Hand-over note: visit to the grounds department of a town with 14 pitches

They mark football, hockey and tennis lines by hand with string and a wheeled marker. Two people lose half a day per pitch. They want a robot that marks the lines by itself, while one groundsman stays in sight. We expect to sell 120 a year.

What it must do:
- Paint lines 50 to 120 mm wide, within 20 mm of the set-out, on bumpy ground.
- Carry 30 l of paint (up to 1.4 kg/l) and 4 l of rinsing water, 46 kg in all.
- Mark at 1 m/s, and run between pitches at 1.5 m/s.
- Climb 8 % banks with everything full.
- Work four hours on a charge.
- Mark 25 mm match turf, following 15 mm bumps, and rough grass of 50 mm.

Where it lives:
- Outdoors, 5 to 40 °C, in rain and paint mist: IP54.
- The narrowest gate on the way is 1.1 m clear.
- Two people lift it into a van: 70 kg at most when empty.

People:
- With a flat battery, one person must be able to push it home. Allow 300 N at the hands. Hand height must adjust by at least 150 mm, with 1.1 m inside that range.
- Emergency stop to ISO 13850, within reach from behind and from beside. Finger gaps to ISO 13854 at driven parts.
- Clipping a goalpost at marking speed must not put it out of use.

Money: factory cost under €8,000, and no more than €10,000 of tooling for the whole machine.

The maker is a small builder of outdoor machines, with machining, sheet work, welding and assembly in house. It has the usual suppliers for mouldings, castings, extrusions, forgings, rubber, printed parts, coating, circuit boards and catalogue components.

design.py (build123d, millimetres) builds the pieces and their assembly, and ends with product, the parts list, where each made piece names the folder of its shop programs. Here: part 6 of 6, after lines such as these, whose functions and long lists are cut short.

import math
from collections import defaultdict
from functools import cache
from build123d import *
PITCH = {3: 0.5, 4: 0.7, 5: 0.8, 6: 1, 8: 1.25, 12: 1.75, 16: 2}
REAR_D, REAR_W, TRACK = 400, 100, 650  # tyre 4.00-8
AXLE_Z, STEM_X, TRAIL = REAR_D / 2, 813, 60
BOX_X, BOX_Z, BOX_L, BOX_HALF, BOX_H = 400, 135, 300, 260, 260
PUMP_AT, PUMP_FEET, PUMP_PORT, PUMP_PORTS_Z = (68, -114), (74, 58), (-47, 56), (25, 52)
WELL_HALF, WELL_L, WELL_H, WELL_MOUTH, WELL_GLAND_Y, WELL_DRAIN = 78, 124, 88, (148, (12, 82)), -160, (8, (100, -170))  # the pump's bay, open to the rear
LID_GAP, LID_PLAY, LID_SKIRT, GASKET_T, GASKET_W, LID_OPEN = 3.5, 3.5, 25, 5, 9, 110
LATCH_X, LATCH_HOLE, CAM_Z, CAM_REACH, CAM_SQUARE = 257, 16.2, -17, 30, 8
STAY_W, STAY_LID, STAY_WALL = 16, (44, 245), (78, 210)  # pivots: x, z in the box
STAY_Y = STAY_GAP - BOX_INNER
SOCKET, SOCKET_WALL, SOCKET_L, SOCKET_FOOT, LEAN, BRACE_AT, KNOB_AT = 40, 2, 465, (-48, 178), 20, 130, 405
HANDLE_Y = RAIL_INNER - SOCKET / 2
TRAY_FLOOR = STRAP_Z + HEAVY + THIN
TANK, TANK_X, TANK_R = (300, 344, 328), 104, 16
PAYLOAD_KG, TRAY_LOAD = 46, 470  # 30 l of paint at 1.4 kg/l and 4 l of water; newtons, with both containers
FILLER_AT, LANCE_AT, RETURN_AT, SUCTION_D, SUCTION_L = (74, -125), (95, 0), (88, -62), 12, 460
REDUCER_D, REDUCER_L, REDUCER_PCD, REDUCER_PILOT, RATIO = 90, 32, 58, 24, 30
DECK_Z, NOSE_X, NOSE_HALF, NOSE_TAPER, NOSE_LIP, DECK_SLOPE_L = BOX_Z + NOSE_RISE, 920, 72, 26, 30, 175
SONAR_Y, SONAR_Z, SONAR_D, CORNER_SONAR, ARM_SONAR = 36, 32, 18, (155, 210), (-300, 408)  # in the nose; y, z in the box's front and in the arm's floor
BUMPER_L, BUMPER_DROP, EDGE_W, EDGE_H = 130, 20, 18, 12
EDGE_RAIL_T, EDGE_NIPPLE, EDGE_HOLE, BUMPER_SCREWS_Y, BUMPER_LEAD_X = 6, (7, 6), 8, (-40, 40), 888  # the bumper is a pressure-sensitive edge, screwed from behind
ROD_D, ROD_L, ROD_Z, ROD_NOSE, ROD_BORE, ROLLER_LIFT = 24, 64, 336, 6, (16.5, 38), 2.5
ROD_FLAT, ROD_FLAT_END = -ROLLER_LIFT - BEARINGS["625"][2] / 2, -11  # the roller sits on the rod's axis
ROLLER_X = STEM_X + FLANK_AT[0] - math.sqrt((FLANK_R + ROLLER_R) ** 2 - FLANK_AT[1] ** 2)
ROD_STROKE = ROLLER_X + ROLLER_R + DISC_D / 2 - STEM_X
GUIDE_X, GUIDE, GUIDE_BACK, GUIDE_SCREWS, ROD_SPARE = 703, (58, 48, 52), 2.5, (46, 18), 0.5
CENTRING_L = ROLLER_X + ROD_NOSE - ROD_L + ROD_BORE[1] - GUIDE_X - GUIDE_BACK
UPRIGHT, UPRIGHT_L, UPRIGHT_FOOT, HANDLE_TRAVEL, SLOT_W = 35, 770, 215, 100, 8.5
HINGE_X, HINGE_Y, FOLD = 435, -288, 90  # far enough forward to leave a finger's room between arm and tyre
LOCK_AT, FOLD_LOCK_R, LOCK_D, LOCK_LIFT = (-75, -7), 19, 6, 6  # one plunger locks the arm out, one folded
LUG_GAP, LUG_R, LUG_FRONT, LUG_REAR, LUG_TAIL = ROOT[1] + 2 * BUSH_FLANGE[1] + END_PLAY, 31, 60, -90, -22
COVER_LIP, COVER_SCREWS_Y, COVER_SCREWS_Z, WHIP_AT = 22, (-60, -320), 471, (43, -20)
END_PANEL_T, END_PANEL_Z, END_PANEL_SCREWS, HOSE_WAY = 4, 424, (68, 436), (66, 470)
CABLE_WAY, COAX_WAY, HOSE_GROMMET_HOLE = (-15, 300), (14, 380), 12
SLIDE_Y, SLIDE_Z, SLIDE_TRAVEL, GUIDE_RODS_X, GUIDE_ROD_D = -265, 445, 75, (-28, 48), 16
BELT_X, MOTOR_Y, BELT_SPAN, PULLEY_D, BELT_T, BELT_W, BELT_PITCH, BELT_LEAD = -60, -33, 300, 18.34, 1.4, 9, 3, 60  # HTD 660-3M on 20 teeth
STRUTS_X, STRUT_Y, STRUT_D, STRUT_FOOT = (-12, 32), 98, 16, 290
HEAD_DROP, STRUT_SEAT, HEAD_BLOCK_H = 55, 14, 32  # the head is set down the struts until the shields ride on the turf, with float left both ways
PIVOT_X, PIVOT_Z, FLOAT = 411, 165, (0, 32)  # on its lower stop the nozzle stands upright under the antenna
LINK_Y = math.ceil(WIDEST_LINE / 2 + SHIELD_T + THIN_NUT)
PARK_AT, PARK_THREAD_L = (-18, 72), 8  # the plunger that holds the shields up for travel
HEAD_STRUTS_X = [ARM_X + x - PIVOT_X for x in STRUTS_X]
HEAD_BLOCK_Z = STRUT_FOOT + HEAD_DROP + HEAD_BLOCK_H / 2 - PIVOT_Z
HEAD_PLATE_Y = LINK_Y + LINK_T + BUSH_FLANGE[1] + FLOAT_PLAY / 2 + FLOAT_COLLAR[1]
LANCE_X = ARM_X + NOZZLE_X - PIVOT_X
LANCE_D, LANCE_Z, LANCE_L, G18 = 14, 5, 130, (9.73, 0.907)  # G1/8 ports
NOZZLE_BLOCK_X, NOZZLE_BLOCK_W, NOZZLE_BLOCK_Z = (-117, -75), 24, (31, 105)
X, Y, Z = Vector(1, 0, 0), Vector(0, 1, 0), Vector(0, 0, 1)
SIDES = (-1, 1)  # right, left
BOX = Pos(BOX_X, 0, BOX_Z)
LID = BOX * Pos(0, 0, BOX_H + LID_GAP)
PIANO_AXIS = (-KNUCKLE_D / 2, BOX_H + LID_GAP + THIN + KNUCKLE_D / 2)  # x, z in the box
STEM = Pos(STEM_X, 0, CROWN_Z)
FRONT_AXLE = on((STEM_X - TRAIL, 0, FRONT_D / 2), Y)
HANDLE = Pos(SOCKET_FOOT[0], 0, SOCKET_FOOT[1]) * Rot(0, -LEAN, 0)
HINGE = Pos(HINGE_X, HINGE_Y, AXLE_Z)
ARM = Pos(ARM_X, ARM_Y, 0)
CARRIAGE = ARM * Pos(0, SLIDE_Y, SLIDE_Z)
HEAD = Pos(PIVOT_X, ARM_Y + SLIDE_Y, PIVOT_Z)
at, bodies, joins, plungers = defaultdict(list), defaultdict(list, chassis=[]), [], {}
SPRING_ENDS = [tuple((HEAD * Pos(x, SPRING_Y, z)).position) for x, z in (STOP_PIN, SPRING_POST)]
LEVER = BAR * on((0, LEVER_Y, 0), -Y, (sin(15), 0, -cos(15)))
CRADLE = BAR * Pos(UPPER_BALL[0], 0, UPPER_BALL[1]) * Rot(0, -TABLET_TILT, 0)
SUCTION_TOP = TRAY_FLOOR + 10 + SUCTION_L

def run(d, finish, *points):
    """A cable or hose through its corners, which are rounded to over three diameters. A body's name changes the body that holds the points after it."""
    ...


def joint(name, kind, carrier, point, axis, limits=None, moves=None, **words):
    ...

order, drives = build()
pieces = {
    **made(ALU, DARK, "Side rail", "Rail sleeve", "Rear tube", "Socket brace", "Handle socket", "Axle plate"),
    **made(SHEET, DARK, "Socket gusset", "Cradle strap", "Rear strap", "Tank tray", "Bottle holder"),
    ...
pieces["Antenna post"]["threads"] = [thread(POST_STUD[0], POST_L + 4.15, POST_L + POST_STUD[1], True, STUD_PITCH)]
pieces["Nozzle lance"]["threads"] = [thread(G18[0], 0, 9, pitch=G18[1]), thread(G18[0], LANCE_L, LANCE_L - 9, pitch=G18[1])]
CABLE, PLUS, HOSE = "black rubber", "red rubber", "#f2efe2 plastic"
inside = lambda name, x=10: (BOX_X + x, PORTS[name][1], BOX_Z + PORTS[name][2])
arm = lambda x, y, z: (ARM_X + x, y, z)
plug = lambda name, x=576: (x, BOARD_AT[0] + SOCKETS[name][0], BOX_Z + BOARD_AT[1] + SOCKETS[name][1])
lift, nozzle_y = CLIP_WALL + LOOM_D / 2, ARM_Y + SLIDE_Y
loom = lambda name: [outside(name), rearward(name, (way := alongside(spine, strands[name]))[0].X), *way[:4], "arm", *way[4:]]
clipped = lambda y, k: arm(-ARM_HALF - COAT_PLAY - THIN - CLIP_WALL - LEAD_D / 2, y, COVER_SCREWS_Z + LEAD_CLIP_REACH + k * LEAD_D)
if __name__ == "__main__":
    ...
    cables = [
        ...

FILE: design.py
        run(3, CABLE, (NOSE_X - EDGE_NIPPLE[1], 0, DECK_Z - BUMPER_DROP), (BUMPER_LEAD_X, 0, DECK_Z - BUMPER_DROP), (BUMPER_LEAD_X, 0, 315), (860, 50, 312), (770, 50, 315), (735, 42, 330.5),
            (668, 42, 330.5), (652, -52, 270), (600, -54, 241), (574, -54, 239.5)),  # bumper
        run(4, CABLE, plug("valve"), plug("valve", 622), (624, -110, 322), (602, -150, 328), (590, -206, 329), (510, -206, 329), inside("valve", 70), inside("valve")),
        run(4, HOSE, *loom("valve"), arm(10, -304, 456), clipped(-300, 0), clipped(-712, 0), arm(-120, -712, 350),
            "nozzle", arm(-80, -610, 285), arm(-105, nozzle_y, 205), arm(-85, nozzle_y, 154), arm(-53, nozzle_y, 154)),  # spray valve
        run(4, CABLE, (570, -175, 360), (570, -175, 380), (602, -195, 376), (596, -217, 336), (510, -217, 336), inside("receiver", 70), inside("receiver")),
        run(4, HOSE, *loom("receiver"), arm(18, -309, 460), clipped(-305, 1), clipped(-400, 1), arm(-132, -470, 510),
            "carriage", arm(-132, nozzle_y - 25, 505), arm(-85, nozzle_y, 496), arm(-52, nozzle_y, 496), arm(-52, nozzle_y, 514)),  # satellite antenna
        run(4, CABLE, (574, -170, 250), (600, -170, 250), (604, -205, 275), (585, -218, 291), (510, -218, 291), inside("modem", 60), inside("modem")),
        run(4, CABLE, *loom("modem"), arm(COAX_WAY[0] + 4, -277, 416), arm(COAX_WAY[0], -276, COAX_WAY[1]), arm(COAX_WAY[0], -340, COAX_WAY[1]), arm(COAX_WAY[0], -335, 460),
            arm(WHIP_AT[0], -335, 460), arm(WHIP_AT[0], -335, 475)),  # whip antenna

        run(4, CABLE, plug("pump"), plug("pump", 618), (618, -150, 272), (592, -205, 280), (525, -205, 280), (BOX_X + PUMP_AT[0], WELL_GLAND_Y, 280), (BOX_X + PUMP_AT[0], WELL_GLAND_Y, 201)),  # pump
        *[run(4, CABLE, plug(f"{name} sensor"), plug(f"{name} sensor", 630), (665, s * 42, 334.5), (735, s * 42, 334.5), (770, s * 52, 350), (835, s * 52, 350), (848, s * 36, 334), (864, s * 36, 334))
          for s, name in zip(SIDES, drives)],  # the nose's obstacle sensors
        *[run(4, CABLE, plug(f"{name} corner"), plug(f"{name} corner", 610), (650, s * 110, 384), (650, s * CORNER_SONAR[0], BOX_Z + CORNER_SONAR[1]), (664, s * CORNER_SONAR[0], BOX_Z + CORNER_SONAR[1]))
          for s, name in zip(SIDES, drives)],  # those in the box's corners
        run(8, HOSE, (78, -17, SUCTION_TOP + 8), (50, -45, SUCTION_TOP + 8), (-66, -150, 395), (-62, -190, 330), (20, -190, 320), (290, -190, 320), (330, -186, 232), (383, -186, 232),
            (383, -186, 285), (383, -155, 285)),  # paint to the tap
        run(8, HOSE, (320, 91, 90), (320, 91, 400), (300, -95, 400), (300, -100, 205), (383, -125, 205), (383, -125, 257)),  # water to the tap
        run(8, HOSE, (383, -95, 285), (383, -83, 285)),  # tap to filter
        run(8, HOSE, (348, -55, 285), (320, -55, 285), (320, -58, 162), (421, -58, 162)),  # filter to pump
        run(8, HOSE, (421, -58, 189), (365, -58, 189), (362, -20, 235), (362, -20, 347), (362, -95, 347)),  # pump to regulator
        run(8, HOSE, (362, -125, 319), (362, -125, 313)),  # bypass to the tap
        run(8, HOSE, (362, -155, 285), (362, -187, 285), (318, -177, 312), (280, -125, 415), (150, -62, 416), (135, -62, 480), (*RETURN_AT, 480), (*RETURN_AT, 380)),  # paint back to the tank
        run(8, HOSE, (362, -125, 257), (362, -125, 225), (282, -76, 225), (282, -70, 385), (320, 73, 385), (320, 73, 300)),  # water back to the bottle
        run(8, HOSE, (362, -155, 347), (362, -184, 347), (296, -192, 400), (286, -278, 440), arm(HOSE_WAY[0], -280, 470),
            "arm", arm(HOSE_WAY[0], -330, 470), arm(HOSE_WAY[0], -732, 470), arm(-82, -738, 395), "nozzle", arm(-70, -690, 255), arm(-100, nozzle_y, 322), arm(-28, nozzle_y, 322)),  # to the nozzle
    ]

    product = {
        "name": "Sports field line marking robot",
        "yearly": 120,
        "pieces": pieces,
        "bodies": dict(bodies),
        "joins": joins,
        "joints": [  # the line's width (both shields, moved along the cross rods with their nuts) and the shields' rake are set with a spanner and have no joint
            *[joint(f"{name} wheel", "hinge", "chassis", (0, s * TRACK / 2, AXLE_Z), Y, moves=f"{name} output") for s, name in zip(SIDES, drives)],
            *[joint(f"{name} rotor", "hinge", "chassis", (0, s * TRACK / 2, AXLE_Z), Y) for s, name in zip(SIDES, drives)],
            *[joint(f"{name} freewheel", "hinge", f"{name} output", (0, s * TRACK / 2, AXLE_Z), Y, moves=f"{name} wheel", after={f"{name} drive pin": LOCK_LIFT}, holds_by=[d["pin"], d["flange"]])
              for s, (name, d) in zip(SIDES, drives.items())],  # with both drive pins pulled, the robot is pushed without power
            *[joint(f"{name} drive pin", "slide", f"{name} wheel", d["pin place"], Y * s, (0, LOCK_LIFT), holds_by=[d["pin"], d["pin body"]]) for s, (name, d) in zip(SIDES, drives.items())],
            joint("fork swivel", "hinge", "chassis", STEM, Z, moves="fork"),
            joint("front wheel", "hinge", "fork", FRONT_AXLE, Y),
            joint("centring rod", "slide", "chassis", (ROLLER_X, 0, ROD_Z), X, (-ROD_STROKE - ROD_SPARE, ROD_SPARE)),
            joint("roller", "hinge", "centring rod", (ROLLER_X, 0, ROD_Z + ROD_FLAT + ROLLER_LIFT), Z),
            joint("arm lock", "slide", "chassis", HINGE * Pos(*LOCK_AT, LUG_GAP / 2), Z, (0, LOCK_LIFT), holds_by=plungers["arm lock"]),
            joint("arm fold", "hinge", "chassis", HINGE, Z, (0, FOLD), "arm", after={"arm lock": LOCK_LIFT}, holds_by=[plungers["arm lock"][0], "Arm root-1"]),
            joint("fold lock", "slide", "chassis", HINGE * Pos(0, -FOLD_LOCK_R, LUG_GAP / 2), Z, (-LOCK_LIFT, 0), after={"arm lock": LOCK_LIFT, "arm fold": FOLD}, holds_by=plungers["fold lock"]),
            joint("head slide", "slide", "arm", CARRIAGE, Y, (-SLIDE_TRAVEL, SLIDE_TRAVEL), "carriage"),
            joint("pulley", "hinge", "arm", ARM * Pos(BELT_X, MOTOR_Y, SLIDE_Z), Z),
            joint("idler", "hinge", "arm", ARM * Pos(BELT_X, MOTOR_Y - BELT_SPAN, SLIDE_Z), Z),
            joint("height screw", "screw", "head", HEAD * Pos(HEAD_STRUTS_X[0], STRUT_Y, HEAD_BLOCK_Z), -X, (0, 360), pitch=PITCH[5]),
            joint("head height", "slide", "carriage", HEAD * Pos(HEAD_STRUTS_X[0], STRUT_Y, HEAD_BLOCK_Z), Z, (-HEAD_DROP, 0), "head",
                  after={"height screw": 360, "shield float": FLOAT[1]}, holds_by=["Thumb screw-2", "Strut-1"]),
            joint("shield float", "hinge", "head", HEAD * Pos(0, LINK_Y, 0), Y, FLOAT, "float"),
            joint("head latch", "slide", "head", HEAD * Pos(PARK_AT[0], HEAD_PLATE_Y, PARK_AT[1]), Y, (-LOCK_LIFT, 0), after={"shield float": FLOAT[1]}, holds_by=plungers["head latch"]),
            joint("thumb screw", "screw", "float", HEAD * Pos(LANCE_X, 0, sum(NOZZLE_BLOCK_Z) / 2), X, (0, 360), pitch=PITCH[5]),  # one turn frees it, more takes it out
            joint("nozzle height", "slide", "float", HEAD * Pos(LANCE_X, 0, LANCE_Z), Z, (NOZZLE_BLOCK_Z[1] - LANCE_Z - LANCE_L, NOZZLE_BLOCK_Z[0] - LANCE_Z), "nozzle",
                  after={"thumb screw": 360}, holds_by=["Thumb screw-1", "Nozzle lance-1"]),
            *[joint(f"{name} knob", "screw", "chassis", HANDLE * Pos(SOCKET / 2, s * HANDLE_Y, KNOB_AT), HANDLE.x_axis.direction, (0, 360), pitch=PITCH[8]) for s, name in zip(SIDES, drives)],  # likewise
            joint("handle slide", "slide", "chassis", HANDLE * Pos(0, 0, KNOB_AT), HANDLE.z_axis.direction, (-HANDLE_TRAVEL, HANDLE_TRAVEL), "handle",
                  after={"right knob": 360, "left knob": 360}, holds_by=["Clamp plate-1", "Upright-1"]),
            joint("tablet tilt", "hinge", "handle", CRADLE, Y, (-10, 20), "tablet", holds_by=["Tablet cradle-1", "Tablet arm-1"]),  # a clamped ball, of which only the tilt is listed
            joint("spray lever", "hinge", "handle", LEVER * Pos(30, 0, 0), LEVER.y_axis.direction, (-14, 0), holds_by=["Spray lever-1", "Lever clamp-1"]),
            joint("lid", "hinge", "chassis", BOX * Pos(PIANO_AXIS[0], 0, PIANO_AXIS[1]), -Y, (0, LID_OPEN), after={"latch": 90}, holds_by="hand"),
            joint("latch", "hinge", "lid", LID * Pos(LATCH_X, 0, 0), Z, (0, 90), holds_by=["Latch handle-1", "Latch body-1"]),
            joint("stay", "hinge", "lid", BOX * Pos(STAY_LID[0], STAY_Y, STAY_LID[1]), Y),
        ],
        "stops": [
            {"joint": "head slide", "at": SLIDE_TRAVEL, "between": ["Carriage-1", "Inner stop-1"]},
            {"joint": "head slide", "at": -SLIDE_TRAVEL, "between": ["Carriage-1", "Outer stop-1"]},
            {"joint": "arm fold", "at": 0, "between": ["Arm buffer-1", "Side rail-1"]},
            {"joint": "arm fold", "at": FOLD, "between": ["Front cheek-1", "Hinge bracket-1"]},
            {"joint": "head height", "at": 0, "between": ["Head block-1", "Strut-1"]},
            {"joint": "head height", "at": -HEAD_DROP, "between": ["Head block-1", f"Large washer M6-{len(at['Large washer M6'])}"]},
            *[{"joint": "shield float", "at": end, "between": ["Stop post-1", "Head bracket-1"]} for end in FLOAT],
            *[{"joint": "handle slide", "at": s * HANDLE_TRAVEL, "between": ["Upright-1", "Star knob-1"]} for s in SIDES],
            {"joint": "lid", "at": LID_OPEN, "between": ["Lid stay-1", "Stay pin-1"]},
        ],
        "loops": [{"between": ["stay", "chassis"], "type": "slot", "at": list((BOX * Pos(STAY_WALL[0], STAY_Y, STAY_WALL[1])).position), "axis": [0, 1, 0],
                   "along": list(Vector(STAY_WALL[0] - STAY_LID[0], 0, STAY_WALL[1] - STAY_LID[1]).normalized())}],
        "couples": [
            *[{"follows": f"{name} rotor", "drive": f"{name} wheel", "ratio": RATIO, "between": [d["input"], d["output"]], "unit": True} for name, d in drives.items()],
            {"follows": "pulley", "drive": "head slide", "ratio": 360 / BELT_LEAD, "between": ["Drive pulley-1", "Belt clamp-1"], "belt": "Belt-1"},
            {"follows": "idler", "drive": "pulley", "between": ["Idler-1", "Drive pulley-1"], "belt": "Belt-1"},
        ],
        "followers": [{"joint": "centring rod", "between": ["Roller outer-1", "Notched disc-1"], "toward": 1}],
        "bends": [*[[f"Slot wiper-{k}", "Antenna post-1"] for k in (1, 2)], *[[f"Floor wiper-{k}", f"Strut-{(k + 1) // 2}"] for k in (1, 2, 3, 4)]],
        "springs": [
            {"copy": "Centring spring-1", "from": ["chassis", [GUIDE_X + GUIDE_BACK, 0, ROD_Z]], "to": ["centring rod", [GUIDE_X + GUIDE_BACK + CENTRING_L, 0, ROD_Z]]},
            {"copy": "Float spring-1", "from": ["head", list(SPRING_ENDS[1])], "to": ["float", list(SPRING_ENDS[0])]},
        ],
        "drives": [
            *[{"joint": f"{name} wheel", "by": [d["stator"], d["rotor"]], "rated": 22, "peak": 40, "speed": 570, "brake": True} for name, d in drives.items()],
            {"joint": "head slide", "by": ["Slide motor-1", "Slide motor shaft-1"], "rated": 70, "peak": 100, "speed": 200},
        ],
        "tools": [{"on": "Nozzle-1", "at": list((HEAD * Pos(LANCE_X, 0, LANCE_Z - 85)).position), "payload_kg": 0},
                  {"on": "Tank tray-1", "at": [TANK_X, 0, TRAY_FLOOR + TANK[2] / 2], "payload_kg": PAYLOAD_KG}],
        "rolls": {"along": [1, 0, 0], "wheels": [*[[f"{name} wheel", d["tyre"]] for name, d in drives.items()], ["front wheel", "Front tyre-1"]]},
        "carries": [{"on": ["Tank tray-1"], "newtons": TRAY_LOAD}],
        "cables": cables,
        "order": order,
        "show": [
            {"move": {"roll": 400, "head slide": -70, "shield float": 10}, "seconds": 1.3},
            {"move": {"roll": 800, "head slide": 70, "shield float": 0, "fork swivel": 45}, "seconds": 1.5},
            {"move": {"roll": 1100, "head slide": 0, "shield float": FLOAT[1], "fork swivel": 0}, "seconds": 1.1},
            {"move": {"head latch": -LOCK_LIFT, "arm lock": LOCK_LIFT, "latch": 90}, "seconds": 0.4},
            {"move": {"arm fold": FOLD, "lid": LID_OPEN}, "seconds": 1.5},
            {"move": {"fold lock": -LOCK_LIFT}, "seconds": 0.3},
        ],
        "spec": {"grams": 60600, "volts": 25.6, "ip": 54, "run_hours": 4,
                 "flows": [{"of": "water", "bar": 4, "bore": 1, "in": list((HEAD * Pos(LANCE_X - 20, 0, LANCE_Z + LANCE_L + 22)).position), "out": list((HEAD * Pos(LANCE_X, 0, LANCE_Z - 83.5)).position)}]},
    }
